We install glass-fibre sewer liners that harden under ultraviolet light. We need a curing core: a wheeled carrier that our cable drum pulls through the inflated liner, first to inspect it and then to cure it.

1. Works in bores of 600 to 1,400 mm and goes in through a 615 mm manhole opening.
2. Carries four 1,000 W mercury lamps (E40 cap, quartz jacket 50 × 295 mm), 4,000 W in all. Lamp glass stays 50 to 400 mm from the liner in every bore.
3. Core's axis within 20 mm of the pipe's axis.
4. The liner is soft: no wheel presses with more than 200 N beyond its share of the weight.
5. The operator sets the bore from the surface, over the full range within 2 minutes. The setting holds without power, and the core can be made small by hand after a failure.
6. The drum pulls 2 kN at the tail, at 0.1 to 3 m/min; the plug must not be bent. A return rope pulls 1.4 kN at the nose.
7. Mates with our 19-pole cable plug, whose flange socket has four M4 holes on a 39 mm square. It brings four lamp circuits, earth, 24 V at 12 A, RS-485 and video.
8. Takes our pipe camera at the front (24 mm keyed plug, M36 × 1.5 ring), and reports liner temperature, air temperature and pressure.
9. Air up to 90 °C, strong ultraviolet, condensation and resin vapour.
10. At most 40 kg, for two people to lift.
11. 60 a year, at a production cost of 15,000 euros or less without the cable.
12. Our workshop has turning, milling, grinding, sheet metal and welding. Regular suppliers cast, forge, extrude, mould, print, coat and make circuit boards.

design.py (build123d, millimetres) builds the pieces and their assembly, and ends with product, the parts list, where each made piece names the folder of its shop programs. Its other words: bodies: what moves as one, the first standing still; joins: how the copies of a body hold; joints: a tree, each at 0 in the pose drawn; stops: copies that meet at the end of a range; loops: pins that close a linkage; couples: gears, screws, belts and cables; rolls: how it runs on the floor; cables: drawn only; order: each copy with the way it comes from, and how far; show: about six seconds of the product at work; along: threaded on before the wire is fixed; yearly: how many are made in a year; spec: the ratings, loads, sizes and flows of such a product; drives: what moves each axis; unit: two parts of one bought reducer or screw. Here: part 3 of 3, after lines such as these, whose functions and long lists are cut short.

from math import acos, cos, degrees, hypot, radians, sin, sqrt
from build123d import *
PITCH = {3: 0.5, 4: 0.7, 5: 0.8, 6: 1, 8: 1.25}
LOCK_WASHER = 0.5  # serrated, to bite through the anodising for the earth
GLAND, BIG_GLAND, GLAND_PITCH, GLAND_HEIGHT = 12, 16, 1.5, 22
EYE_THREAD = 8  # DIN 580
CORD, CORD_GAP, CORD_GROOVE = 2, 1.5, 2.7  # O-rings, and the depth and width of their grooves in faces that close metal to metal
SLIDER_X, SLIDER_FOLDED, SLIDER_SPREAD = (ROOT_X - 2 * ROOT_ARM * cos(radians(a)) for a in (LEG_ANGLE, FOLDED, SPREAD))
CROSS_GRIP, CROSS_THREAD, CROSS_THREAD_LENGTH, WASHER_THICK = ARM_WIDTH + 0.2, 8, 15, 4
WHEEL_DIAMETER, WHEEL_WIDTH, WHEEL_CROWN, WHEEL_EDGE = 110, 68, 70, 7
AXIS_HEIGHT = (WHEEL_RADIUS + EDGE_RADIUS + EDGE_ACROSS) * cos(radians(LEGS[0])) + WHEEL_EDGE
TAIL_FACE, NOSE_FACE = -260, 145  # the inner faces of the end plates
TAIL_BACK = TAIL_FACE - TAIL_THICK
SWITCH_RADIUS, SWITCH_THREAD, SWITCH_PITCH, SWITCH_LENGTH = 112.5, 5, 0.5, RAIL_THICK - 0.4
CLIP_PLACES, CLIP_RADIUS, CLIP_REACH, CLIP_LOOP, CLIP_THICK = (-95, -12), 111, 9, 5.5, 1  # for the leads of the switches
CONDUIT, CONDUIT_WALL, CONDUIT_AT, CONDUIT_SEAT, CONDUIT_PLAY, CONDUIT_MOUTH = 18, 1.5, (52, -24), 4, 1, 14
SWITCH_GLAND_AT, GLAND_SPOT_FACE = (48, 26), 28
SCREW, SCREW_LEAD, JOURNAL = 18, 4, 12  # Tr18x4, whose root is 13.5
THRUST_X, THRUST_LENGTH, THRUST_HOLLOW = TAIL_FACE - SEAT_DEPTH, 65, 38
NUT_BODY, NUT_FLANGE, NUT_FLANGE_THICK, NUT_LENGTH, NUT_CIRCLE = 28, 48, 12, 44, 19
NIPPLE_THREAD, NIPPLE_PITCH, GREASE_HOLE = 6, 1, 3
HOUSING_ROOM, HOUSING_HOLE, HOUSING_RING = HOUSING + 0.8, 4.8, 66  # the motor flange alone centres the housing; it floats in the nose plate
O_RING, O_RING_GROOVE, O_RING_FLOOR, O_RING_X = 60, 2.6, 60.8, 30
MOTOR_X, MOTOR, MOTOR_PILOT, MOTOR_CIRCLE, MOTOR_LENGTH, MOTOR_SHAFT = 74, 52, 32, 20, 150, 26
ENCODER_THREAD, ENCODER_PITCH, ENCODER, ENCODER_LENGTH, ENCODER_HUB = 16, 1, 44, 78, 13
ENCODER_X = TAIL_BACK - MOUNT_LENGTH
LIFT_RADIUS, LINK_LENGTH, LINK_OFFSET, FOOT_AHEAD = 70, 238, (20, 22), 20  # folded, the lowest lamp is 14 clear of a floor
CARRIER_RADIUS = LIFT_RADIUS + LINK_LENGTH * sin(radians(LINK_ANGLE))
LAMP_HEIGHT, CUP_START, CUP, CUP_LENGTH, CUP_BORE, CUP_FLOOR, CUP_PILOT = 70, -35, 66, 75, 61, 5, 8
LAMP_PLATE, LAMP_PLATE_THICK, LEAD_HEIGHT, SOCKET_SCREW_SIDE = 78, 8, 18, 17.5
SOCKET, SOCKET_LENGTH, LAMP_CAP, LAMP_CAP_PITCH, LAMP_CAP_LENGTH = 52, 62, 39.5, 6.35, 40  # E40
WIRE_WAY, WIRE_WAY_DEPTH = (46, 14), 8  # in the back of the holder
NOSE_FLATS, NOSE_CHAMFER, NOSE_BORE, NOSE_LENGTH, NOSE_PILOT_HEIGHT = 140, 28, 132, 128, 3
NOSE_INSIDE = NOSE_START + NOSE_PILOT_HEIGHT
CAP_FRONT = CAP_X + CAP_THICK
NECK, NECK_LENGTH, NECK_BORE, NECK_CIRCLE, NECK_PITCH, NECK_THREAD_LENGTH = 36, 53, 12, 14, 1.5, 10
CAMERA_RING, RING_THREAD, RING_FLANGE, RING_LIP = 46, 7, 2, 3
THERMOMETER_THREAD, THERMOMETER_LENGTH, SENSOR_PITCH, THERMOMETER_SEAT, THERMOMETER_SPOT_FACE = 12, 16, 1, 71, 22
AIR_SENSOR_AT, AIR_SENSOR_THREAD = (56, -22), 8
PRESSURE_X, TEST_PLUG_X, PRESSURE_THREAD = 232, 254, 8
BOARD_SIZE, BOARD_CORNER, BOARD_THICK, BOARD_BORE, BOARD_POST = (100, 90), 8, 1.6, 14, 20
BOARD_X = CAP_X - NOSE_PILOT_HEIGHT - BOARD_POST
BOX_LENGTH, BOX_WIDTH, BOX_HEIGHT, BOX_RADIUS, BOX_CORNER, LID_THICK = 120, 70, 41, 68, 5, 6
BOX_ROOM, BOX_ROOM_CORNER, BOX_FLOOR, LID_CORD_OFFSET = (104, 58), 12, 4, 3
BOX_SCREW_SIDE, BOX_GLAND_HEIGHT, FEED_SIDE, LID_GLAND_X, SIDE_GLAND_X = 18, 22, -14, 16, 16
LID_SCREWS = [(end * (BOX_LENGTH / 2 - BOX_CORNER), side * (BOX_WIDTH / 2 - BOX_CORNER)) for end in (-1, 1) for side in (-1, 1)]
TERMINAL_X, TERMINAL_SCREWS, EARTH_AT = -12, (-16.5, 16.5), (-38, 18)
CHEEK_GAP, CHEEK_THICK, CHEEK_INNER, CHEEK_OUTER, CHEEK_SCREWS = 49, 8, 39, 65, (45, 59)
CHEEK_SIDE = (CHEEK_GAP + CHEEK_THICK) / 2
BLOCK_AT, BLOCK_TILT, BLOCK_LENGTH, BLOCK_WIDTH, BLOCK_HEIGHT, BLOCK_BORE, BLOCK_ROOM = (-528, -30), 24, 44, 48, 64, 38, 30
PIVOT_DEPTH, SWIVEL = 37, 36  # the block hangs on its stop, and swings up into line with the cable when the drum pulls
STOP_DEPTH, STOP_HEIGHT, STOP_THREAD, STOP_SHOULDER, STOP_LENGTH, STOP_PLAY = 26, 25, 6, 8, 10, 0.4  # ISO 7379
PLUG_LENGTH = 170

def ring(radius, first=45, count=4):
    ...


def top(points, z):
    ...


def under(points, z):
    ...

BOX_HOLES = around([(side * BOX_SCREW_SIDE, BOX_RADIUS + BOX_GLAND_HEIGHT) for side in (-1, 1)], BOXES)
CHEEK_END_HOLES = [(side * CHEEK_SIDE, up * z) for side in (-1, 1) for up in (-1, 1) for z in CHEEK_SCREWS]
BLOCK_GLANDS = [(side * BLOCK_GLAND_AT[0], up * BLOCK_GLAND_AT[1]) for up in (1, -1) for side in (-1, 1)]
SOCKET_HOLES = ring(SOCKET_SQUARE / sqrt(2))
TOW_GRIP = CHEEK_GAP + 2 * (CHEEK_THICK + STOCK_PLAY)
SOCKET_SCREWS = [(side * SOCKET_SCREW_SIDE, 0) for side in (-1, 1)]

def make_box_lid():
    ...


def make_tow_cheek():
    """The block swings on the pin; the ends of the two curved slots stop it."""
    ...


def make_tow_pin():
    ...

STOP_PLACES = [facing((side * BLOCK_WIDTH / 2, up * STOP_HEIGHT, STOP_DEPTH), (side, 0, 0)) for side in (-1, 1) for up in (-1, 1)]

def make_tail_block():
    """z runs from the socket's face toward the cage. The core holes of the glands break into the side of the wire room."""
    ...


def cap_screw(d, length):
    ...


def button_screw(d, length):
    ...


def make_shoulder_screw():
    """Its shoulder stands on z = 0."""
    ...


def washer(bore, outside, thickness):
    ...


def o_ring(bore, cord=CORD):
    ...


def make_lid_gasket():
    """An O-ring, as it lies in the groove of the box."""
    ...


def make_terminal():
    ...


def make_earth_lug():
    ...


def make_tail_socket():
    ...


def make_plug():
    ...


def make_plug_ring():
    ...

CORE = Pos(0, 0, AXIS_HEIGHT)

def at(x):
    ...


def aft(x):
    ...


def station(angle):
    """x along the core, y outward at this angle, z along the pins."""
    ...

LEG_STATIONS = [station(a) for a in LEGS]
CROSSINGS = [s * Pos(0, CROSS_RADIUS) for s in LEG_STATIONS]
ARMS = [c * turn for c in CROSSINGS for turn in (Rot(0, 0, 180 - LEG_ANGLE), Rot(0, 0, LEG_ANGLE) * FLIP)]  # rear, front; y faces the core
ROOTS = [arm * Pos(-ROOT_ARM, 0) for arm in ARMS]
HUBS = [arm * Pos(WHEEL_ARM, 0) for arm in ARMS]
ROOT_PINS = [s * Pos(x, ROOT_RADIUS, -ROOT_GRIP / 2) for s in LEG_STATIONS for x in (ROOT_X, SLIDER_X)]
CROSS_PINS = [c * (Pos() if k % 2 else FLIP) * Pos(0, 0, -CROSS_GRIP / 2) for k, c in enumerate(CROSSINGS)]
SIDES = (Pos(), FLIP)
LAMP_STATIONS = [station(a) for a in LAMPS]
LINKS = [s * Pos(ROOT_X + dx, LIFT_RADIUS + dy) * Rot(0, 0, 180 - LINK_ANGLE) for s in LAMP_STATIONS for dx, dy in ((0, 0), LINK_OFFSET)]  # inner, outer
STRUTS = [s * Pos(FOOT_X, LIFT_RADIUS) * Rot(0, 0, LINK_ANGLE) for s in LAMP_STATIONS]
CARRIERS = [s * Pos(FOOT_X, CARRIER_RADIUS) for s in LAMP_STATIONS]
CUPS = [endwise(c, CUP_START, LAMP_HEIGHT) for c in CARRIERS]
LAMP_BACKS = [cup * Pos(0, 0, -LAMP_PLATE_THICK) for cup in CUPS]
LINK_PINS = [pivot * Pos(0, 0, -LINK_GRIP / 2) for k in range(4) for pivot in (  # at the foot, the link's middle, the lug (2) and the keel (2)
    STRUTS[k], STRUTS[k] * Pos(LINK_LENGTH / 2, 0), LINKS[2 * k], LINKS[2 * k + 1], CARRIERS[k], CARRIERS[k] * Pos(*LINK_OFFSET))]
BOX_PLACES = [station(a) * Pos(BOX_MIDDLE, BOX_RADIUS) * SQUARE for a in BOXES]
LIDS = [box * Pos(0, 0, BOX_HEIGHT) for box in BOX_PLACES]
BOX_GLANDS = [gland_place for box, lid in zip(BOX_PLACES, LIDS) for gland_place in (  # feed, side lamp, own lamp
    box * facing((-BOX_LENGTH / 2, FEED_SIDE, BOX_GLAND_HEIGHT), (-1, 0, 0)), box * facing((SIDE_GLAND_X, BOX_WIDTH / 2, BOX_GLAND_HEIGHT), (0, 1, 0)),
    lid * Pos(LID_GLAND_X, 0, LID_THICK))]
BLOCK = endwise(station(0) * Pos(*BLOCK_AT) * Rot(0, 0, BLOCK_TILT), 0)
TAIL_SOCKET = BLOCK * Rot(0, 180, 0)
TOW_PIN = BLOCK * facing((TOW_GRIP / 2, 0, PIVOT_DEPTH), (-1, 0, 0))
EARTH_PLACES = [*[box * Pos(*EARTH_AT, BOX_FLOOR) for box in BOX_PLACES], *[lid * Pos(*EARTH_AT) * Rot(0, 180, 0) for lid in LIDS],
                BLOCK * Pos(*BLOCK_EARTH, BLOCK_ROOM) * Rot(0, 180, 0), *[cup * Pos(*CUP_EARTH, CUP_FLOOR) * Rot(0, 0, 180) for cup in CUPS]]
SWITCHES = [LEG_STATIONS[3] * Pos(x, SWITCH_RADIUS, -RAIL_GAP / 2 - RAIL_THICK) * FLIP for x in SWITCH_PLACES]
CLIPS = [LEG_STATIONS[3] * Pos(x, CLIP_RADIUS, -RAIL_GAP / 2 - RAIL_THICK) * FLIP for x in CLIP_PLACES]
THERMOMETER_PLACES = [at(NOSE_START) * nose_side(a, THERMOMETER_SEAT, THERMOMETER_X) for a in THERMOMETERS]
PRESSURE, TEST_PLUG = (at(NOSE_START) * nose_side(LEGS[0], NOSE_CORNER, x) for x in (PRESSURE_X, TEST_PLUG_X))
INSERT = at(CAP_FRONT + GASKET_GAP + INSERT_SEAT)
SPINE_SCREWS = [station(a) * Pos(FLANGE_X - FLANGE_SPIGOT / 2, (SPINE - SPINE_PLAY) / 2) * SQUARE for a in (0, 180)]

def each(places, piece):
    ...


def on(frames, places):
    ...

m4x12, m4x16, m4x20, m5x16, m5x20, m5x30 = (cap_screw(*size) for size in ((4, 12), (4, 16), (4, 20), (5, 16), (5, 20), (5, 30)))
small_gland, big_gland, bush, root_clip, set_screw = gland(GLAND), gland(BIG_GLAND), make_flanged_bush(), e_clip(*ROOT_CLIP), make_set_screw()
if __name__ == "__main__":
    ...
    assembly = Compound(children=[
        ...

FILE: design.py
        *each(on([at(TAIL_FACE)], top(BOX_HOLES, LOCK_WASHER)), m5x20),  # Box screw
        *each(on([at(TAIL_FACE)], top(BOX_HOLES, 0)), washer(5.3, 10, LOCK_WASHER)),  # Box washer
        *each(on(BOX_PLACES, [Pos(0, 0, BOX_HEIGHT - CORD_GAP / 2)]), make_lid_gasket()),  # Lid gasket
        *each(LIDS, make_box_lid()),  # Box lid
        *each(on(LIDS, top(LID_SCREWS, LID_THICK)), button_screw(3, 12)),  # Lid screw
        *each(BOX_GLANDS, small_gland),  # Box gland
        *each(on(BOX_PLACES, [Pos(TERMINAL_X, 0, BOX_FLOOR)]), make_terminal()),  # Terminal block
        *each(on(BOX_PLACES, top([(TERMINAL_X, y) for y in TERMINAL_SCREWS], BOX_FLOOR + 6)), cap_screw(3, 10)),  # Terminal screw
        *each(EARTH_PLACES, make_earth_lug()),  # Earth lug
        *each(on(EARTH_PLACES[:5], [Pos(0, 0, 1)]), cap_screw(4, 5)),  # Earth screw
        *each([station(0) * Pos(0, 0, side * CHEEK_SIDE - CHEEK_THICK / 2) for side in (-1, 1)], make_tow_cheek()),  # Tow cheek
        *each(on([at(TAIL_FACE)], top(CHEEK_END_HOLES, LOCK_WASHER)), m4x20),  # Cheek screw
        *each(on([at(TAIL_FACE)], top(CHEEK_END_HOLES, 0)), washer(4.3, 8, LOCK_WASHER)),  # Cheek washer
        TOW_PIN * make_tow_pin(),  # Tow pin-1
        TOW_PIN * Pos(0, 0, TOW_GRIP + 0.05) * root_clip,  # Tow clip-1
        BLOCK * make_tail_block(),  # Tail block-1
        *each(on([BLOCK], STOP_PLACES), make_shoulder_screw()),  # Block screw
        *each(on([BLOCK], top(BLOCK_GLANDS, BLOCK_LENGTH)), small_gland),  # Block gland
        BLOCK * Pos(0, 0, CORD_GAP / 2) * o_ring(BLOCK_BORE),  # Socket gasket-1
        TAIL_SOCKET * make_tail_socket(),  # Tail socket-1
        *each(on([TAIL_SOCKET], top(SOCKET_HOLES, 4)), m4x12),  # Tail socket screw
        TAIL_SOCKET * make_plug(),  # Plug-1
        TAIL_SOCKET * make_plug_ring(),  # Plug ring-1
    ])


def named(piece, *numbers):
    return [f"{piece}-{n}" for n in numbers]


def share(piece, k, count=1):
    """The k-th set of count copies, from k = 0."""
    return named(piece, *range(k * count + 1, (k + 1) * count + 1))


def every(piece, count):
    return share(piece, 0, count)


def point(place, x=0, y=0, z=0):
    return [round(v, 3) for v in (place * Pos(x, y, z)).position]


def way(place, x=0, y=0, z=1):
    return [round(v, 5) for v in ((place * Pos(x, y, z)).position - place.position).normalized()]


def made(name, material="aluminium 6061-T6", finish="aluminium", **more):
    return {name: {"folder": name.lower().replace(" ", "_"), "material": material, "finish": finish, **more}}


def standard(bought, *names):
    return {name: {"bought": bought, "finish": "stainless steel"} for name in names}


def unit(bought, finish, grams, *threads, **more):
    return {"bought": bought, "finish": finish, "grams": grams, **({"threads": list(threads)} if threads else {}), **more}


def thread(male, d, pitch, start, end, xy=(0, 0)):
    return {"male": male, "d": d, "pitch": pitch, "from": [*xy, start], "to": [*xy, end]}


STAINLESS, STEEL, BRASS, PLATED = "stainless steel 303", "stainless steel", "brass", "nickel-plated brass"
HARD_STAINLESS = "stainless steel 420"  # bar quenched and tempered, yield 600
SCREW_SET = "lead screw Tr18x4 stainless, machined ends, with bronze flange nut and grease hole"
GEARMOTOR = "DC gear motor 52 mm, 24 V 75 W, 150:1, 25 N m at 20 rpm, class H, with Hall encoder"
MULTITURN = "multi-turn absolute encoder 44 mm, 32 turns, 0 to 5 V, 105 C, sealed 10 mm through hollow shaft"
CAMERA_UNIT = "pipe camera 1080p with LED ring, 12 V 4 W, 125 C, keyed plug and M36x1.5 coupling ring"
CONNECTOR = "circular hybrid plug, 19 poles, 1000 V 16 A, keyed, jacketed metal shell with coupling ring, bend relief and anchor for a pull of 2 kN"
INLET = "circular hybrid flange socket, 19 poles, 1000 V 16 A, keyed"

# Screws and sensors go in with a locking compound, which also seals the threads that pass through a wall; glands have O-rings under their heads.
# Neither is drawn
PIECES = {
    **{k: v for name in ("Nose plate", "Rail", "Thrust housing", "Sleeve", "Strut foot", "Motor flange", "Encoder mount", "Fork",
                         "Wheel spacer", "Root spacer", "Lamp lug", "Lamp link", "Strut", "Keel", "Lamp plate", "Lamp cup", "Nose cap",
                         "Nose housing", "Terminal box", "Box lid", "Tow cheek", "Tail block") for k, v in made(name).items()},
    **{k: v for name in ("Slider", "Tail plate", "Leg lever") for k, v in made(name, "aluminium 7075-T6").items()},
    **{k: v for name in ("Conduit", "Leg tube") for k, v in made(name, "aluminium 6063-T6").items()},
    **{k: v for name in ("Axle", "Link pin") for k, v in made(name, STAINLESS, STEEL).items()},
    **{k: v for name in ("Root pin", "Tow pin", "Coupling", "Thrust collar") for k, v in made(name, HARD_STAINLESS, STEEL).items()},
    **made("Cross pin", HARD_STAINLESS, STEEL, threads=[thread(True, CROSS_THREAD, PITCH[8], CROSS_GRIP + CROSS_THREAD_LENGTH, CROSS_GRIP + 2)]),
    **made("Camera neck", threads=[thread(True, NECK, NECK_PITCH, NECK_LENGTH, NECK_LENGTH - NECK_THREAD_LENGTH)]),
    **made("Spine"),
    **made("Motor housing", finish="black anodised aluminium"),
    **made("Wheel", "PA6", "black plastic"),  # ultraviolet-stabilised grade
    **made("Guard", "stainless spring steel 301", STEEL),
    **made("Heat shield", "aluminium 5052-H32"),
    **made("Neck gasket", "rubber FKM", "black rubber"),
    **made("Board", "FR4", "green plastic"),
    **standard("ISO4762 M3x6", "Board screw", "Clip screw"),
    **standard("ISO4762 M3x10", "Terminal screw"),
    **standard("ISO4762 M4x5", "Earth screw"),
    **standard("ISO4762 M4x12", "Tail socket screw", "Housing screw", "Spine screw", "Cup screw"),
    **standard("ISO4762 M4x16", "Nose rail screw", "Mount screw"),
    **standard("ISO4762 M4x20 A4-80", "Rail screw"),
    **standard("ISO4762 M4x20", "Keel screw", "Nose screw", "Neck screw", "Cheek screw"),
    **standard("ISO4762 M4x25", "Socket screw"),
    **standard("ISO4762 M4x30", "Foot screw"),
    **standard("ISO4762 M5x16", "Motor screw"),
    **standard("ISO4762 M5x20", "Lug screw", "Box screw"),
    **standard("ISO4762 M5x30", "Nut screw", "Sleeve screw"),
    **standard("ISO4762 M6x20", "Thrust screw"),
    **standard("ISO7380 M3x8", "Shield screw"),
    **standard("ISO7380 M3x12", "Lid screw"),
    **standard("ISO7380 M4x16", "Cap screw"),
    **standard("ISO7380 M5x16", "Tube screw"),
    **standard("ISO7380 M6x20", "Axle screw"),
    **standard("ISO4026 M4x5", "Coupling screw", "Guard screw", "Neck set screw"),
    **standard("ISO2338 4x16", "Rail dowel"),
    **standard("ISO2338 4x12", "Nose dowel"),
    **standard("ISO7040 M8", "Cross nut"),
    **standard("DIN6799 8", "Root clip", "Tow clip"),
    **standard("DIN6799 5", "Link clip"),
    **standard("BEARING 6000", "Wheel bearing inner", "Wheel bearing outer"),
    **standard("BEARING 6001", "End bearing inner", "End bearing outer"),
    **{name: unit(f"cable gland M{d}x1.5, {metal}, {insert}, silicone seal, 200 C", finish, d + 4, thread(True, d, GLAND_PITCH, 0, -8), material="brass C360")
       for name, d, metal, insert, finish in (
           ("Switch gland", BIG_GLAND, PLATED, "for two cables of 2.5", STEEL), ("Conduit gland", BIG_GLAND, PLATED, "for one cable", STEEL),
           ("Lead gland", GLAND, PLATED, "with braid clamp", STEEL), ("Box gland", GLAND, PLATED, "with braid clamp", STEEL),
           ("Block gland", GLAND, BRASS, "for one cable", BRASS))},
    "Block screw": unit("shoulder screw ISO 7379 8x10 M6, stainless", STEEL, 11, thread(True, STOP_THREAD, PITCH[6], 0, -11), material="stainless steel 304"),
    "Test plug": unit("screw plug DIN 908 M8x1, for the leak test", STEEL, 5, thread(True, PRESSURE_THREAD, SENSOR_PITCH, 0, -8), material=STAINLESS),
    "Grease nipple": unit("grease nipple DIN 71412 A M6x1", STEEL, 3, thread(True, NIPPLE_THREAD, NIPPLE_PITCH, 0, -5.5), material=STAINLESS),
    "Conduit bush": unit("flanged cable bush 10x14x6, PTFE", "white plastic", 1, material="PTFE"),
    "Lead clip": unit("P-clip 5.5, stainless, for M3", STEEL, 2, material="stainless steel 304"),
    "Box washer": unit("serrated lock washer DIN 6798 A 5.3", STEEL, 0.3, material="stainless steel 304"),
    "Cheek washer": unit("serrated lock washer DIN 6798 A 4.3", STEEL, 0.2, material="stainless steel 304"),
    "Bearing nut": unit("self-locking slotted nut GUK M12x1, 21 x 7.6", STEEL, 10, thread(False, JOURNAL, 1, 0, 7.6), material=STAINLESS),
    "Lug seal": unit("bonded sealing washer M5, 5.7x10x1, stainless and FKM", STEEL, 0.4, material="stainless steel 316"),
    "Socket seal": unit("bonded sealing washer M4, 4.5x7x1, stainless and FKM", STEEL, 0.2, material="stainless steel 316"),
    **{name: {"bought": f"ORING {bore}x{CORD}", "material": "rubber FKM"} for name, bore in (
        ("O-ring", O_RING), ("Cup seal", O_RING), ("Housing seal", HOUSING_RING), ("Nose gasket", NOSE_BORE), ("Socket gasket", BLOCK_BORE))},
    "Lid gasket": unit("O-ring 100x2, FKM 70 Shore", "black rubber", 2, material="rubber FKM"),
    "Mouth seal": unit("sealing collar 61x39 for an E40 cap, heat-stabilised silicone, 300 C", "white rubber", 8, material="silicone"),
    "Thrust bearing inner": unit("angular contact ball bearing 7301-2RS 12x37x12", STEEL, 22),
    "Thrust bearing outer": unit("angular contact ball bearing 7301-2RS 12x37x12", STEEL, 40),
    "Root bush": unit("flanged plain bush 10x12x12, PTFE-lined bronze", "bronze", 4, material="phosphor bronze"),
    "Cross bush": unit("flanged plain bush 10x12x12, PTFE-lined bronze", "bronze", 4, material="phosphor bronze"),
    "Sleeve bush": unit("plain bush 60x65x20, PTFE-lined bronze", "bronze", 80, material="phosphor bronze"),
    "Shaft seal": unit("radial shaft seal 12x22x5 FKM", "black rubber", 3, material="rubber FKM"),
    "Cross washer": unit("heavy washer DIN 7349 M8, 8.4x21x4, 300 HV", STEEL, 9, material=HARD_STAINLESS),
    "Key": unit("parallel key DIN 6885 A 4x4x18", STEEL, 2, material=HARD_STAINLESS),
    "Eye bolt": unit("eye bolt DIN 580 M8 stainless", STEEL, 55, thread(True, EYE_THREAD, PITCH[8], 0, -13), material="stainless steel 316"),

    "Lead screw": unit(SCREW_SET, STEEL, 550, thread(True, JOURNAL, 1, THRUST_X, THRUST_X - 10), material="stainless steel 304"),
    "Lead nut": unit(SCREW_SET, "bronze", 260, *[thread(False, 5, PITCH[5], 0, -NUT_FLANGE_THICK, p) for p in ring(NUT_CIRCLE)], material="phosphor bronze"),
    "Gearmotor": unit(GEARMOTOR, "black paint", 1450, *[thread(False, 5, PITCH[5], 0, 12, p) for p in ring(MOTOR_CIRCLE)]),
    "Motor shaft": unit(GEARMOTOR, STEEL, 50),
    "Encoder": unit(MULTITURN, "aluminium", 170, thread(True, ENCODER_THREAD, ENCODER_PITCH, 0, -8)),
    "Encoder hub": unit(MULTITURN, STEEL, 35),
    "Proximity switch": unit("inductive proximity sensor M5x0.5, flush, 24 V PNP, 1.5 mm on all metals, 120 C, with locknut", STEEL, 5,
                             thread(True, SWITCH_THREAD, SWITCH_PITCH, 0, -SWITCH_LENGTH)),
    "Infrared sensor": unit("infrared thermometer M12x1, 15:1, 12 V, 0 to 5 V, 125 C, axial lead", STEEL, 16, thread(True, THERMOMETER_THREAD, SENSOR_PITCH, 0, -THERMOMETER_LENGTH)),
    "Air sensor": unit("air temperature probe Pt1000, M8", STEEL, 10, thread(True, AIR_SENSOR_THREAD, PITCH[8], 0, -10)),
    "Pressure sensor": unit("pressure sensor M8x1, 0 to 2 bar, 5 V, 125 C, axial lead", STEEL, 6, thread(True, PRESSURE_THREAD, SENSOR_PITCH, 0, -12)),
    "Board post": unit("hexagon spacer M3x20, male and female", BRASS, 4, thread(True, 3, PITCH[3], 0, -4.5), thread(False, 3, PITCH[3], BOARD_POST, BOARD_POST - 7)),
    "Camera socket": unit("keyed socket 24 mm for the camera, 4 poles, with lead", "black plastic", 15),
    "Camera": unit(CAMERA_UNIT, "aluminium", 580),
    "Camera ring": unit(CAMERA_UNIT, "aluminium", 22, thread(False, NECK, NECK_PITCH, -RING_THREAD, RING_FLANGE)),
    "Camera seal": unit(CAMERA_UNIT, "black rubber", 0.3, material="rubber FKM"),
    "Camera window": unit(CAMERA_UNIT, "clear", 18, material="glass"),
    "Window gasket": unit(CAMERA_UNIT, "black rubber", 1, material="rubber FKM"),
    "Lamp socket": unit("ceramic lamp holder E40, 16 A 750 V", "white ceramic", 190, thread(False, LAMP_CAP, LAMP_CAP_PITCH, SOCKET_LENGTH, SOCKET_LENGTH - LAMP_CAP_LENGTH),
                        *[thread(False, 4, PITCH[4], 0, 14, p) for p in SOCKET_SCREWS]),
    "UV lamp": unit("UV mercury lamp 1000 W with starting electrode, E40, quartz jacket 50 x 295", "clear", 190, thread(True, LAMP_CAP, LAMP_CAP_PITCH, LAMP_CAP_LENGTH, 0), material="glass"),
    "Terminal block": unit("ceramic terminal block, 5 poles with twin clamps, 24 A 750 V", "white ceramic", 40),
    "Earth lug": unit("toothed ring terminal M4, 2.5 mm2", BRASS, 1, material="copper"),
    "Tail socket": unit(INLET, STEEL, 110, thread(True, 36, 1.5, 24, 10)),
    "Plug": unit(CONNECTOR, "black plastic", 220),
    "Plug ring": unit(CONNECTOR, "aluminium", 70, thread(False, 36, 1.5, 10, 24)),
}

# Bodies and joints
ARM_NAMES = [f"leg {k + 1} {end} arm" for k in range(4) for end in ("rear", "front")]
WHEEL_NAMES = [f"wheel {k + 1}" for k in range(8)]
BODIES = {
    "cage": ["Tail plate-1"],
    "screw": ["Lead screw-1", "Thrust collar-1", "Bearing nut-1", *every("Thrust bearing inner", 2), "End bearing inner-1", "Coupling-1", *every("Key", 2), "Coupling screw-1",
              "Motor shaft-1", "Encoder hub-1"],
    "slider": ["Slider-1", "Grease nipple-1", "Lead nut-1", *every("Nut screw", 4), "Sleeve-1", *every("Sleeve bush", 2), *every("Sleeve screw", 8),
               *every("Strut foot", 4), *every("Foot screw", 8),
               *named("Root pin", 2, 4, 6, 8), *named("Root clip", 2, 4, 6, 8), *named("Link pin", 1, 7, 13, 19), *named("Link clip", 1, 7, 13, 19)],
    "block": ["Tail block-1", *every("Block screw", 4), *every("Block gland", 4), "Eye bolt-2", "Earth lug-5", "Earth screw-5", "Socket gasket-1", "Tail socket-1",
              *every("Tail socket screw", 4), "Plug-1", "Plug ring-1"],
}
JOINTS = [
    {"name": "spread", "type": "slide", "on": "cage", "moves": "slider", "at": point(at(SLIDER_X)), "axis": [1, 0, 0],
     "range": [SLIDER_FOLDED - SLIDER_X, SLIDER_SPREAD - SLIDER_X]},
    {"name": "tow swivel", "type": "hinge", "on": "cage", "moves": "block", "at": point(BLOCK, z=PIVOT_DEPTH), "axis": [0, 1, 0], "range": [0, SWIVEL],
     "holds_by": "load"},
]
LOOPS = []
JOINS = [["Spine-1", "Thrust housing-1", "glue"],  # retaining compound for 180 C
         *[["Conduit-1", plate, "glue"] for plate in ("Tail plate-1", "Nose plate-1")],  # neutral-curing (alkoxy) silicone sealant, ISO 11600 class 25
         *[[pin, f"{plate} plate-1", "press"] for kind, plate in (("Rail", "Tail"), ("Nose", "Nose")) for pin in every(f"{kind} dowel", 8)],
         ["End bearing inner-1", "Lead screw-1", "press"], ["Shaft seal-1", "Motor flange-1", "press"], ["Conduit bush-1", "Nose plate-1", "press"],
         *[[bush, "Sleeve-1", "press"] for bush in every("Sleeve bush", 2)],
         *[[key, shaft, "press"] for key, shaft in zip(every("Key", 2), ("Lead screw-1", "Motor shaft-1"))]]


def hinge(name, on_body, moves, place):
    JOINTS.append({"name": name, "type": "hinge", "on": on_body, "moves": moves, "at": point(place), "axis": way(place)})


def loop(first, second, place):
    LOOPS.append({"between": [first, second], "at": point(place), "axis": way(place)})


def pinned(k, *pivots):
    return [f"{piece}-{6 * k + n}" for n in pivots for piece in ("Link pin", "Link clip")]


hinge("screw", "cage", "screw", at(THRUST_X))
for k, arm in enumerate(ARM_NAMES):
    BODIES[arm] = [copy for piece, count in (("Leg lever", 1), ("Leg tube", 1), ("Fork", 1), ("Tube screw", 4), ("Root bush", 2), ("Cross bush", 1), ("Axle", 1),
                                             ("Wheel bearing inner", 2), ("Wheel spacer", 2), ("Axle screw", 2)) for copy in share(piece, k, count)]
    BODIES[WHEEL_NAMES[k]] = share("Wheel", k) + share("Wheel bearing outer", k, 2)
    JOINS += [[bush, f"Leg lever-{k + 1}", "press"] for bush in share("Root bush", k, 2) + share("Cross bush", k)]
    JOINS += [[outer, f"Wheel-{k + 1}", "press"] for outer in share("Wheel bearing outer", k, 2)]
    if k % 2:
        hinge(f"leg {k // 2 + 1} crossing", ARM_NAMES[k - 1], arm, CROSSINGS[k // 2])
        loop("slider", arm, ROOTS[k])
    else:
        BODIES[arm] += [f"{piece}-{k // 2 + 1}" for piece in ("Cross pin", "Cross washer", "Cross nut")]
        hinge(f"leg {k // 2 + 1} root", "cage", arm, ROOTS[k])
    hinge(WHEEL_NAMES[k], arm, WHEEL_NAMES[k], HUBS[k] * SIDES[k % 2])
for k in range(4):
    inner, outer, strut, carrier = (f"lamp {k + 1} {link}" for link in ("inner link", "outer link", "strut", "carrier"))
    BODIES[inner] = [f"Lamp link-{2 * k + 1}", *pinned(k, 2)]
    BODIES[outer] = [f"Lamp link-{2 * k + 2}"]
    BODIES[strut] = share("Strut", k)
    BODIES[carrier] = pinned(k, 5, 6) + [f"Earth lug-{k + 6}"] + [copy for piece, count in (
        ("Keel", 1), ("Lamp plate", 1), ("Keel screw", 2), ("Lamp cup", 1), ("Lamp socket", 1), ("Socket screw", 2), ("UV lamp", 1), ("Lead gland", 1),
        ("Guard", 1), ("Guard screw", 2), ("Heat shield", 1), ("Shield screw", 2), ("Cup seal", 1), ("Mouth seal", 1), ("Cup screw", 1), ("Socket seal", 2))
        for copy in share(piece, k, count)]
    JOINS.append([f"Mouth seal-{k + 1}", f"Lamp cup-{k + 1}", "press"])
    hinge(inner, "cage", inner, LINKS[2 * k])
    hinge(outer, "cage", outer, LINKS[2 * k + 1])
    hinge(carrier, inner, carrier, CARRIERS[k])
    hinge(strut, "slider", strut, STRUTS[k])
    loop(outer, carrier, CARRIERS[k] * Pos(*LINK_OFFSET))
    loop(strut, inner, STRUTS[k] * Pos(LINK_LENGTH / 2, 0))


# Order of assembly
FORWARD, BACKWARD = [1, 0, 0], [-1, 0, 0]


def put(copies, source=None, travel=0):
    return {"put": [copies] if isinstance(copies, str) else list(copies), **({"from": source, "travel": travel} if source else {})}


def group(name, steps, source, travel):
    return [{"group": name, "steps": steps}, put("@" + name, source, travel)]


def bearing(name, n):
    return [f"{name} bearing inner-{n}", f"{name} bearing outer-{n}"]


def clipped(kind, n, place, travel):
    return [put(f"{kind} pin-{n}", way(place, z=-1), travel), put(f"{kind} clip-{n}", way(place, -1, 0, 0), 14)]


def arm_steps(k):
    left, right, along, n = way(ARMS[k]), way(ARMS[k], z=-1), way(ARMS[k], 1, 0, 0), k + 1
    wheel = [put(f"Wheel-{n}"), put(bearing("Wheel", 2 * k + 1), left, 35), put(f"Axle-{n}", right, 75), put(bearing("Wheel", 2 * k + 2), right, 35),
             put(f"Wheel spacer-{2 * k + 1}", left, 25), put(f"Wheel spacer-{2 * k + 2}", right, 25)]
    return [put(f"Leg lever-{n}"), put([f"Root bush-{2 * k + 1}", f"Cross bush-{n}"], left, 30), put(f"Root bush-{2 * k + 2}", right, 15),
            put(f"Leg tube-{n}", along, 60), put(f"Fork-{n}", along, 60), put(share("Tube screw", k, 4), left if k % 2 else right, 20),
            *group(f"wheel {n}", wheel, along, 75), put(f"Axle screw-{2 * k + 1}", left, 25), put(f"Axle screw-{2 * k + 2}", right, 25)]


def leg_steps(k):
    n, pin, outward = k + 1, CROSS_PINS[k], way(LEG_STATIONS[k], 0, 1, 0)
    cross = [*arm_steps(2 * k), *group(f"front arm {n}", arm_steps(2 * k + 1), way(LEG_STATIONS[k]), 40),
             put(f"Cross pin-{n}", way(pin, z=-1), 48), put(f"Cross washer-{n}", way(pin), 15), put(f"Cross nut-{n}", way(pin), 15)]
    return [*group(f"leg {n}", cross, outward, 60), put(share("Root spacer", k, 2), outward, 35),
            *clipped("Root", 2 * k + 1, ROOT_PINS[2 * k], 70), *clipped("Root", 2 * k + 2, ROOT_PINS[2 * k + 1], 70)]


def link_pin_steps(k, *pivots):
    return [step for n in pivots for step in clipped("Link", 6 * k + n, LINK_PINS[6 * k + n - 1], 29)]


def lamp_steps(k):
    n, outward = k + 1, way(LAMP_STATIONS[k], 0, 1, 0)
    carrier = [put(f"Keel-{n}"), put(f"Heat shield-{n}", outward, 20), put(share("Shield screw", k, 2), outward, 12), put(f"Lamp plate-{n}", BACKWARD, 15),
               put(share("Keel screw", k, 2), BACKWARD, 25), *group(f"cup {n}", [put(f"Lamp cup-{n}"), put(f"Cup seal-{n}", BACKWARD, 10)], FORWARD, 300),
               put(f"Lead gland-{n}", BACKWARD, 12), put(f"Earth lug-{k + 6}", FORWARD, 300), put(f"Cup screw-{n}", FORWARD, 300),
               put(f"Lamp socket-{n}", FORWARD, 300), put(share("Socket seal", k, 2), BACKWARD, 25), put(share("Socket screw", k, 2), BACKWARD, 30),
               put(f"Mouth seal-{n}", FORWARD, 230), put(f"Guard-{n}", FORWARD, 20),
               put(share("Guard screw", k, 2), outward, 10)]
    return [put(f"Lamp link-{2 * k + 1}", outward, 60), *link_pin_steps(k, 3, 2), put(f"Lamp link-{2 * k + 2}", outward, 40), *link_pin_steps(k, 4),
            *group(f"carrier {n}", carrier, outward, 50), *link_pin_steps(k, 5, 6), put(f"UV lamp-{n}", FORWARD, 80)]


def box_steps(k):
    n, outward = k + 1, way(BOX_PLACES[k])
    return [put(f"Terminal box-{n}"), put([f"Terminal block-{n}", f"Earth lug-{n}"], outward, 45), put([*share("Terminal screw", k, 2), f"Earth screw-{n}"], outward, 45),
            *[put(f"Box gland-{3 * k + j + 1}", way(BOX_GLANDS[3 * k + j]), 12) for j in range(2)]]


def lid_steps(k):
    n, outward, inward = k + 1, way(BOX_PLACES[k]), way(BOX_PLACES[k], z=-1)
    lid = [put(f"Box lid-{n}"), put(f"Box gland-{3 * k + 3}", outward, 12), put(f"Earth lug-{k + 3}", inward, 10), put(f"Earth screw-{k + 3}", inward, 10)]
    return [put(f"Lid gasket-{n}", outward, 25), *group(f"lid {n}", lid, outward, 25), put(share("Lid screw", k, 4), outward, 15)]


# The cables are pulled in before the tail socket, the lamp holders, the nose cap and the lids are screwed down, which the steps can't say
ORDER = [
    put("Tail plate-1"),
    *group("screw", [put("Thrust housing-1"), put("Spine-1", FORWARD, 60), put(bearing("Thrust", 2), BACKWARD, 30), put(bearing("Thrust", 1), BACKWARD, 15),
                     *group("lead screw", [put(["Lead screw-1", "Lead nut-1"]), put("Thrust collar-1", BACKWARD, 210)], FORWARD, 450),
                     put("Bearing nut-1", BACKWARD, 175)], FORWARD, 175),
    put(every("Thrust screw", 8), BACKWARD, 25),
    put("Encoder mount-1", BACKWARD, 165), put(every("Mount screw", 4), BACKWARD, 165), put(["Encoder-1", "Encoder hub-1"], BACKWARD, 105),
    *group("tow frame", [
        put("Tail block-1"), put(every("Block gland", 4), way(BLOCK), 12), put("Eye bolt-2", way(BLOCK, 0, -1, 0), 16),
        put("Earth lug-5", way(TAIL_SOCKET), 35), put("Earth screw-5", way(TAIL_SOCKET), 40), put("Socket gasket-1", way(TAIL_SOCKET), 10),
        put("Tail socket-1", way(TAIL_SOCKET), 10), put(every("Tail socket screw", 4), way(TAIL_SOCKET), 16),
        put("Tow cheek-1", [0, 1, 0], 20), put("Tow cheek-2", [0, -1, 0], 20), *clipped("Tow", 1, TOW_PIN, 75),
        put(named("Block screw", 1, 2), way(BLOCK, -1, 0, 0), 25), put(named("Block screw", 3, 4), way(BLOCK, 1, 0, 0), 25)], BACKWARD, 165),
    *[step for k in range(2) for step in group(f"box {k + 1}", box_steps(k), BACKWARD, 20)],
    put(every("Cheek washer", 8) + every("Box washer", 4), FORWARD, 10), put(every("Cheek screw", 8) + every("Box screw", 4), FORWARD, 25),
    *group("sleeve", [put("Sleeve-1"), put("Sleeve bush-1", FORWARD, 25), put("Sleeve bush-2", BACKWARD, 25)], FORWARD, 260),
    *group("slider", [put("Slider-1"), put("Grease nipple-1", [0, 1, 0], 10),
                      *[step for k in range(4) for step in group(f"strut {k + 1}", [
                          put(f"Strut foot-{k + 1}"), put(f"Strut-{k + 1}", FORWARD, 25), *link_pin_steps(k, 1)], FORWARD, 10)],
                      put(every("Foot screw", 8), BACKWARD, 35)], FORWARD, 175),
    put(every("Nut screw", 4), FORWARD, 170), put(every("Sleeve screw", 8), FORWARD, 35),
    put("Conduit-1", FORWARD, 200),
    *group("motor flange", [put("Motor flange-1"), put("Shaft seal-1", BACKWARD, 10), put(bearing("End", 1), FORWARD, 20)], FORWARD, 140),
    *[put(f"Spine screw-{k + 1}", way(place), 15) for k, place in enumerate(SPINE_SCREWS)],
    put("Key-1", [0, 1, 0], 10), put("Coupling-1", FORWARD, 25), put("Coupling screw-1", [0, 1, 0], 10),
    put(every("Rail", 8), FORWARD, 20),
    put(every("Rail dowel", 8), BACKWARD, 20), put(every("Rail screw", 16), BACKWARD, 25),
    *group("nose plate", [put("Nose plate-1"), put([*every("Lamp lug", 4), "Switch gland-1"], BACKWARD, 12),
                          put([*every("Lug seal", 4), "Conduit bush-1"], FORWARD, 10), put(every("Lug screw", 8), FORWARD, 25)], FORWARD, 120),
    put(every("Nose dowel", 8), FORWARD, 20), put(every("Nose rail screw", 16), FORWARD, 25), put("Housing seal-1", FORWARD, 10),
    *group("motor", [put("Motor housing-1"), put("O-ring-1", BACKWARD, 10),
                     *group("gearmotor", [put(["Gearmotor-1", "Motor shaft-1"]), put("Key-2", [0, 1, 0], 10)], FORWARD, 120),
                     put(every("Motor screw", 4), BACKWARD, 60)], FORWARD, 140),
    put(every("Housing screw", 4), FORWARD, 20),
    put("Conduit gland-1", BACKWARD, 12),
    put(every("Proximity switch", 2) + every("Lead clip", 2), way(SWITCHES[0]), 12), put(every("Clip screw", 2), way(CLIPS[0]), 12),
    put("Nose gasket-1", FORWARD, 95),
    *group("nose", [put("Nose housing-1"), *[put(f"Infrared sensor-{k + 1}", way(p), 25) for k, p in enumerate(THERMOMETER_PLACES)],
                    put(["Pressure sensor-1", "Test plug-1"], way(PRESSURE), 20)], FORWARD, 95),
    *[{"put": named("Nose screw", n, n + 2), "path": [[-60, 0, 0], [0, 0, rise]]} for n, rise in ((1, -100), (2, 100))],
    put("Nose gasket-2", FORWARD, 10),
    *group("cap", [put("Nose cap-1"), put(["Eye bolt-1", "Air sensor-1"], FORWARD, 16), put("Neck gasket-1", FORWARD, 10),
                   put("Camera neck-1", FORWARD, 10), put("Camera socket-1", FORWARD, 35), put("Neck set screw-1", [0, 0, -1], 12),
                   put(every("Neck screw", 4) + every("Board post", 4), BACKWARD, 25),
                   put("Board-1", BACKWARD, 10), put(every("Board screw", 4), BACKWARD, 10)], FORWARD, 45),
    put(every("Cap screw", 4), FORWARD, 20),
    put(["Camera-1", "Camera ring-1", "Camera seal-1", "Camera window-1", "Window gasket-1"], FORWARD, 16),
    *[step for k in range(4) for step in leg_steps(k)],
    *[step for k in range(4) for step in lamp_steps(k)],
    *[step for k in range(2) for step in lid_steps(k)],
    put(["Plug-1", "Plug ring-1"], way(TAIL_SOCKET), 20),
]


# Supply and wiring except for the hybrid cable and the lamp leads
# Lamps: four circuits of 1000 W, 140 V 8 A, from the earth-leakage breaker, fuses and ballasts of the surface unit, through the plug. Their starting
#   electrodes strike them on the ballast's 230 V, so there is no igniter and no pulse in the cable. Two circuits and earth run in each PTFE feed
#   cable to a terminal block, and from there two cores and earth in a braided lead to each holder.
# Earth has a toothed lug and a screw of its own in the tail block, each box, each lid and each lamp cup. Tapped holes are masked for anodising,
#   so the cup's screw bonds the lamp plate with its guard and braid, and the screws with serrated washers bond the tail plate and the cheeks.
# 24 V, limited to 12 A and held at the plug by two sense cores, comes with RS-485 and video in the control cable to J1. F1, 5 A, feeds the motor
#   bridge; behind it F2, 1 A, feeds the converters, and F3 and F4, 0.1 A, the end switches (J6, J7).
# 12 V 1 A from U1: camera with its LEDs (J3), infrared thermometers (J8 to J10). 5 V 0.5 A from U2: controller, encoders, pressure sensor (J12).
# Motor, 4 A, 4.6 A at most: from the bridge Q1, Q2, Q4, Q5 to J2. Its Hall encoder: J4. Air sensor: J11.
#   The lead of the multi-turn encoder joins the control cable in the tail block, and reaches J1 with it.
# The controller lowers the current limit as the legs spread, so that no wheel presses with more than 150 N over the core's weight. It reports the
#   board's temperature, and the surface unit dims the lamps before the nose reaches 105 C.
# The emergency stop of the surface unit cuts lamps, drum and 24 V; the screw then holds the legs, so there is no brake.
# Crimped contacts pass the glands and then click into their plugs; plugs of different supply or duty differ in their number of poles.
# The leads in the nose are long enough for the cap to lie beside it; they are drawn straight to the board
SUPPLY_VOLTS, SUPPLY_AMPS, MOTOR_AMPS = 24, 12, 4
PLUGS = {  # where each lead meets the board
    "J1": (-28, -36), "J2": (-21, 22), "J3": (2, 15), "J4": (-12, 39), "J6": (-45, 11), "J7": (-45, 25.5),
    "J8": (31, -40), "J9": (-45, -25), "J10": (-29, 39), "J11": (-45, -15), "J12": (31, 39)}


def spot(body, place, xyz=(0, 0, 0), heading=(0, 0, 1)):
    return [body, point(place, *xyz), way(place, *heading)]


def cable(d, finish, *through):
    return {"d": d, "finish": finish, "through": list(through)}


def through_gland(body, place, inward=False):
    """Both mouths of a gland."""
    spots = [spot(body, place, (0, 0, z), (0, 0, -1 if inward else 1)) for z in (-8, GLAND_HEIGHT)]
    return spots[::-1] if inward else spots


def cage(x, y, z, heading=(1, 0, 0)):
    return spot("cage", CORE, (x, y, z), heading)


def lamp_lead(k):
    """Lamps 1 and 3 are fed through the lid of their box, 4 and 2 through its side."""
    box, carrier = (0, 1, 1, 0)[k], f"lamp {k + 1} carrier"
    lead = CARRIER_RADIUS + LAMP_HEIGHT + LEAD_HEIGHT
    if k % 2:
        start = [spot("cage", BOX_PLACES[box], (TERMINAL_X + 10, 6, 8), (1, 0, 0)), *through_gland("cage", BOX_GLANDS[3 * box + 1])]
        slack = [spot("cage", LAMP_STATIONS[k], (-340, 130, 70), (-0.3, 1, -0.5)), spot(carrier, LAMP_STATIONS[k], (-290, lead, 0), (1, 0, 0))]
    else:
        start = [spot("cage", BOX_PLACES[box], (TERMINAL_X + 10, 0, 12), (1, 0, 0)), *through_gland("cage", BOX_GLANDS[3 * box + 2])]
        slack = [spot("cage", LAMP_STATIONS[k], (-350, 175, 0), (-1, 0.7, 0)), spot(carrier, LAMP_STATIONS[k], (-330, lead, 0), (1, 0, 0))]
    return cable(6, STEEL, *start, *slack, *through_gland(carrier, LAMP_BACKS[k] * under([(0, LEAD_HEIGHT)], 0)[0], True),
                 spot(carrier, CUPS[k], (0, LEAD_HEIGHT, CUP_FLOOR + WIRE_WAY_DEPTH)))


def earth_wire(n, body, *through):
    """Ends in the barrel of the n-th lug."""
    return cable(2.5, "green plastic", *through, spot(body, EARTH_PLACES[n], (0, -13, 2), (0, 1, 0)))


def block_gland(n, inward=False):
    return through_gland("block", BLOCK * Pos(*BLOCK_GLANDS[n], BLOCK_LENGTH), inward)


def socket_pole(n, way_in=1):
    return spot("block", BLOCK, (*[0.7 * v for v in BLOCK_GLANDS[n]], 6), (0, 0, way_in))


def feed(k, n):
    """It lies in a bow between the cheeks, so that the block can swing from stop to stop."""
    slack = ([cage(-445, 14, 65, (0, -0.3, 1))], [cage(-433, 0, -22, (0.6, 0.6, -1)), cage(-434, 15, -74, (0.3, 0, -1))])[k]
    return cable(6, "black rubber", socket_pole(n), *block_gland(n), *slack, *through_gland("cage", BOX_GLANDS[3 * k], True),
                 spot("cage", BOX_PLACES[k], (TERMINAL_X - 10, FEED_SIDE, 12), (1, 0, 0)))


def to_board(plug, d, *through):
    return cable(d, "black rubber", *through, spot("cage", aft(BOARD_X), (*PLUGS[plug], BOARD_THICK), (0, 0, -1)))


def switch_lead(k):
    """Along the rail through its clips, and across the cage to the gland."""
    y, z = SWITCH_GLAND_AT
    side = 2.6 * k - 1.3
    clips = [spot("cage", clip, (0, CLIP_REACH + side, CLIP_LOOP / 2 + CLIP_THICK), (1, 0, 0)) for clip in CLIPS]
    way_on = clips if k == 0 else [spot("cage", CLIPS[0], (25, CLIP_REACH + 10, 24), (-1, 0, 0)), spot("cage", CLIPS[0], (22, CLIP_REACH + side, 4), (1, 0, 0)), clips[1]]
    return to_board(f"J{6 + k}", 2.5, spot("cage", SWITCHES[k], (0, 0, 14)), *way_on, cage(NOSE_FACE - GLAND_HEIGHT - 8, y, z - side), cage(NOSE_INSIDE + 5, y, z - side))


def sensor_lead(plug, d, place, length):
    """It leaves the inner end of the sensor, and turns forward to its plug."""
    return to_board(plug, d, spot("cage", place, (0, 0, -length), (0, 0, -1)))


CABLES = [
    cable(16, "black rubber", spot("block", TAIL_SOCKET, (0, 0, PLUG_LENGTH)), cage(-735, 0, -190, (0, 0, -1)), cage(-740, 0, -300, (0, 0, -1)),
          cage(-820, 0, 9 - AXIS_HEIGHT, (-1, 0, 0))),
    *[lamp_lead(k) for k in range(4)],
    feed(0, 0), feed(1, 2),
    *[earth_wire(k, "cage", spot("cage", box, (TERMINAL_X - 10, -2, 7), (-1, 0, 0))) for k, box in enumerate(BOX_PLACES)],
    *[earth_wire(k + 2, "cage", spot("cage", box, (TERMINAL_X - 10, -2, 16), (-1, 0, 0)), spot("cage", box, (-44, -18, 33), (0.3, 0, 1))) for k, box in enumerate(BOX_PLACES)],
    earth_wire(4, "block", spot("block", BLOCK, (0, -6, 6))),
    *[earth_wire(k + 5, f"lamp {k + 1} carrier", spot(f"lamp {k + 1} carrier", cup, (0, LEAD_HEIGHT - 3, CUP_FLOOR + 2), (0, -1, 0))) for k, cup in enumerate(CUPS)],
    to_board("J1", 6, socket_pole(3), *block_gland(3), cage(-390, 50, -22), *[cage(x, *CONDUIT_AT) for x in (TAIL_BACK - 26, TAIL_FACE, NOSE_FACE, NOSE_INSIDE + 26)]),
    cable(3.5, "black rubber", spot("cage", aft(ENCODER_X), (-ENCODER / 2 - 5, 0, ENCODER_LENGTH - 18), (-1, 0, 0)), cage(-420, 50, 10, (-1, 0, 0.3)),
          *block_gland(1, True), socket_pole(1, -1)),
    switch_lead(0), switch_lead(1),
    to_board("J2", 4, cage(MOTOR_X + MOTOR_LENGTH, 14, 16)),
    to_board("J4", 3, cage(MOTOR_X + MOTOR_LENGTH, 4, 21)),
    *[sensor_lead(f"J{8 + k}", 3, place, THERMOMETER_LENGTH) for k, place in enumerate(THERMOMETER_PLACES)],
    to_board("J3", 3, spot("cage", INSERT, heading=(0, 0, -1)), cage(BOARD_X - 4, 0, 0, (-1, 0, 0)), cage(BOARD_X - 15, -1, 8, (0, 0, 1))),
    to_board("J11", 2, cage(CAP_FRONT - 10, *AIR_SENSOR_AT, (-1, 0, 0)), cage(BOARD_X - 6, *AIR_SENSOR_AT, (-1, 0, 0)), cage(BOARD_X - 16, 50, -18, (0, -1, 0.6))),
    sensor_lead("J12", 2, PRESSURE, 12),
]

# The slide needs most when it lifts the folded core in the smallest pipe, where the lower wheels skid up the wall: 11 kN, with the friction of
# pins, sleeve and wheels (0.3). The efficiency is that of a greased thread (0.15).
MOTOR_TORQUE, MOTOR_RPM, SCREW_EFFICIENCY, OVERLOAD = 25, 20, 0.33, 1.15
TRAVEL = 500
SLIDE_FORCE = round(MOTOR_TORQUE * 1000 * radians(360) * SCREW_EFFICIENCY / SCREW_LEAD, -2)

product = {
    "name": "UV curing core for sewer liners",
    "yearly": 60,
    "pieces": PIECES,
    "bodies": BODIES,
    "joins": JOINS,
    "joints": JOINTS,
    "loops": LOOPS,
    "stops": [{"joint": "spread", "at": end, "between": ["Root pin-2", "Rail-1"]} for end in JOINTS[0]["range"]]
             + [{"joint": "tow swivel", "at": end, "between": ["Block screw-1", "Tow cheek-2"]} for end in JOINTS[1]["range"]],
    "couples": [{"follows": "screw", "drive": "spread", "ratio": -360 / SCREW_LEAD, "between": ["Lead screw-1", "Lead nut-1"], "unit": True}],
    "drives": [{"joint": "spread", "by": ["Gearmotor-1", "Motor shaft-1"], "rated": SLIDE_FORCE, "peak": round(OVERLOAD * SLIDE_FORCE, -2),
                "speed": round(MOTOR_RPM * SCREW_LEAD / 60, 1), "brake": False}],  # the screw locks itself
    "rolls": {"along": [1, 0, 0], "wheels": [[WHEEL_NAMES[k], f"Wheel-{k + 1}"] for k in range(2, 6)]},
    "cables": CABLES,
    "order": ORDER,
    "show": [{"move": {"spread": JOINTS[0]["range"][0]}, "seconds": 1.2}, {"move": {"spread": 0}, "seconds": 1.8}, {"light": True, "seconds": 0.5},
             {"move": {"roll": -TRAVEL, **{WHEEL_NAMES[k]: -degrees(2 * TRAVEL / WHEEL_DIAMETER) for k in (0, 1, 6, 7)}}, "seconds": 2.5, "steady": True}],
    "spec": {"grams": 30000, "watts": 4000,
             "loads": [{"on": "Eye bolt-1", "newtons": 1400, "way": FORWARD}, {"on": "Tail block-1", "newtons": 2000, "way": BACKWARD},
                       {"on": "Tail socket-1", "newtons": 2000, "way": way(TAIL_SOCKET)}]},
}
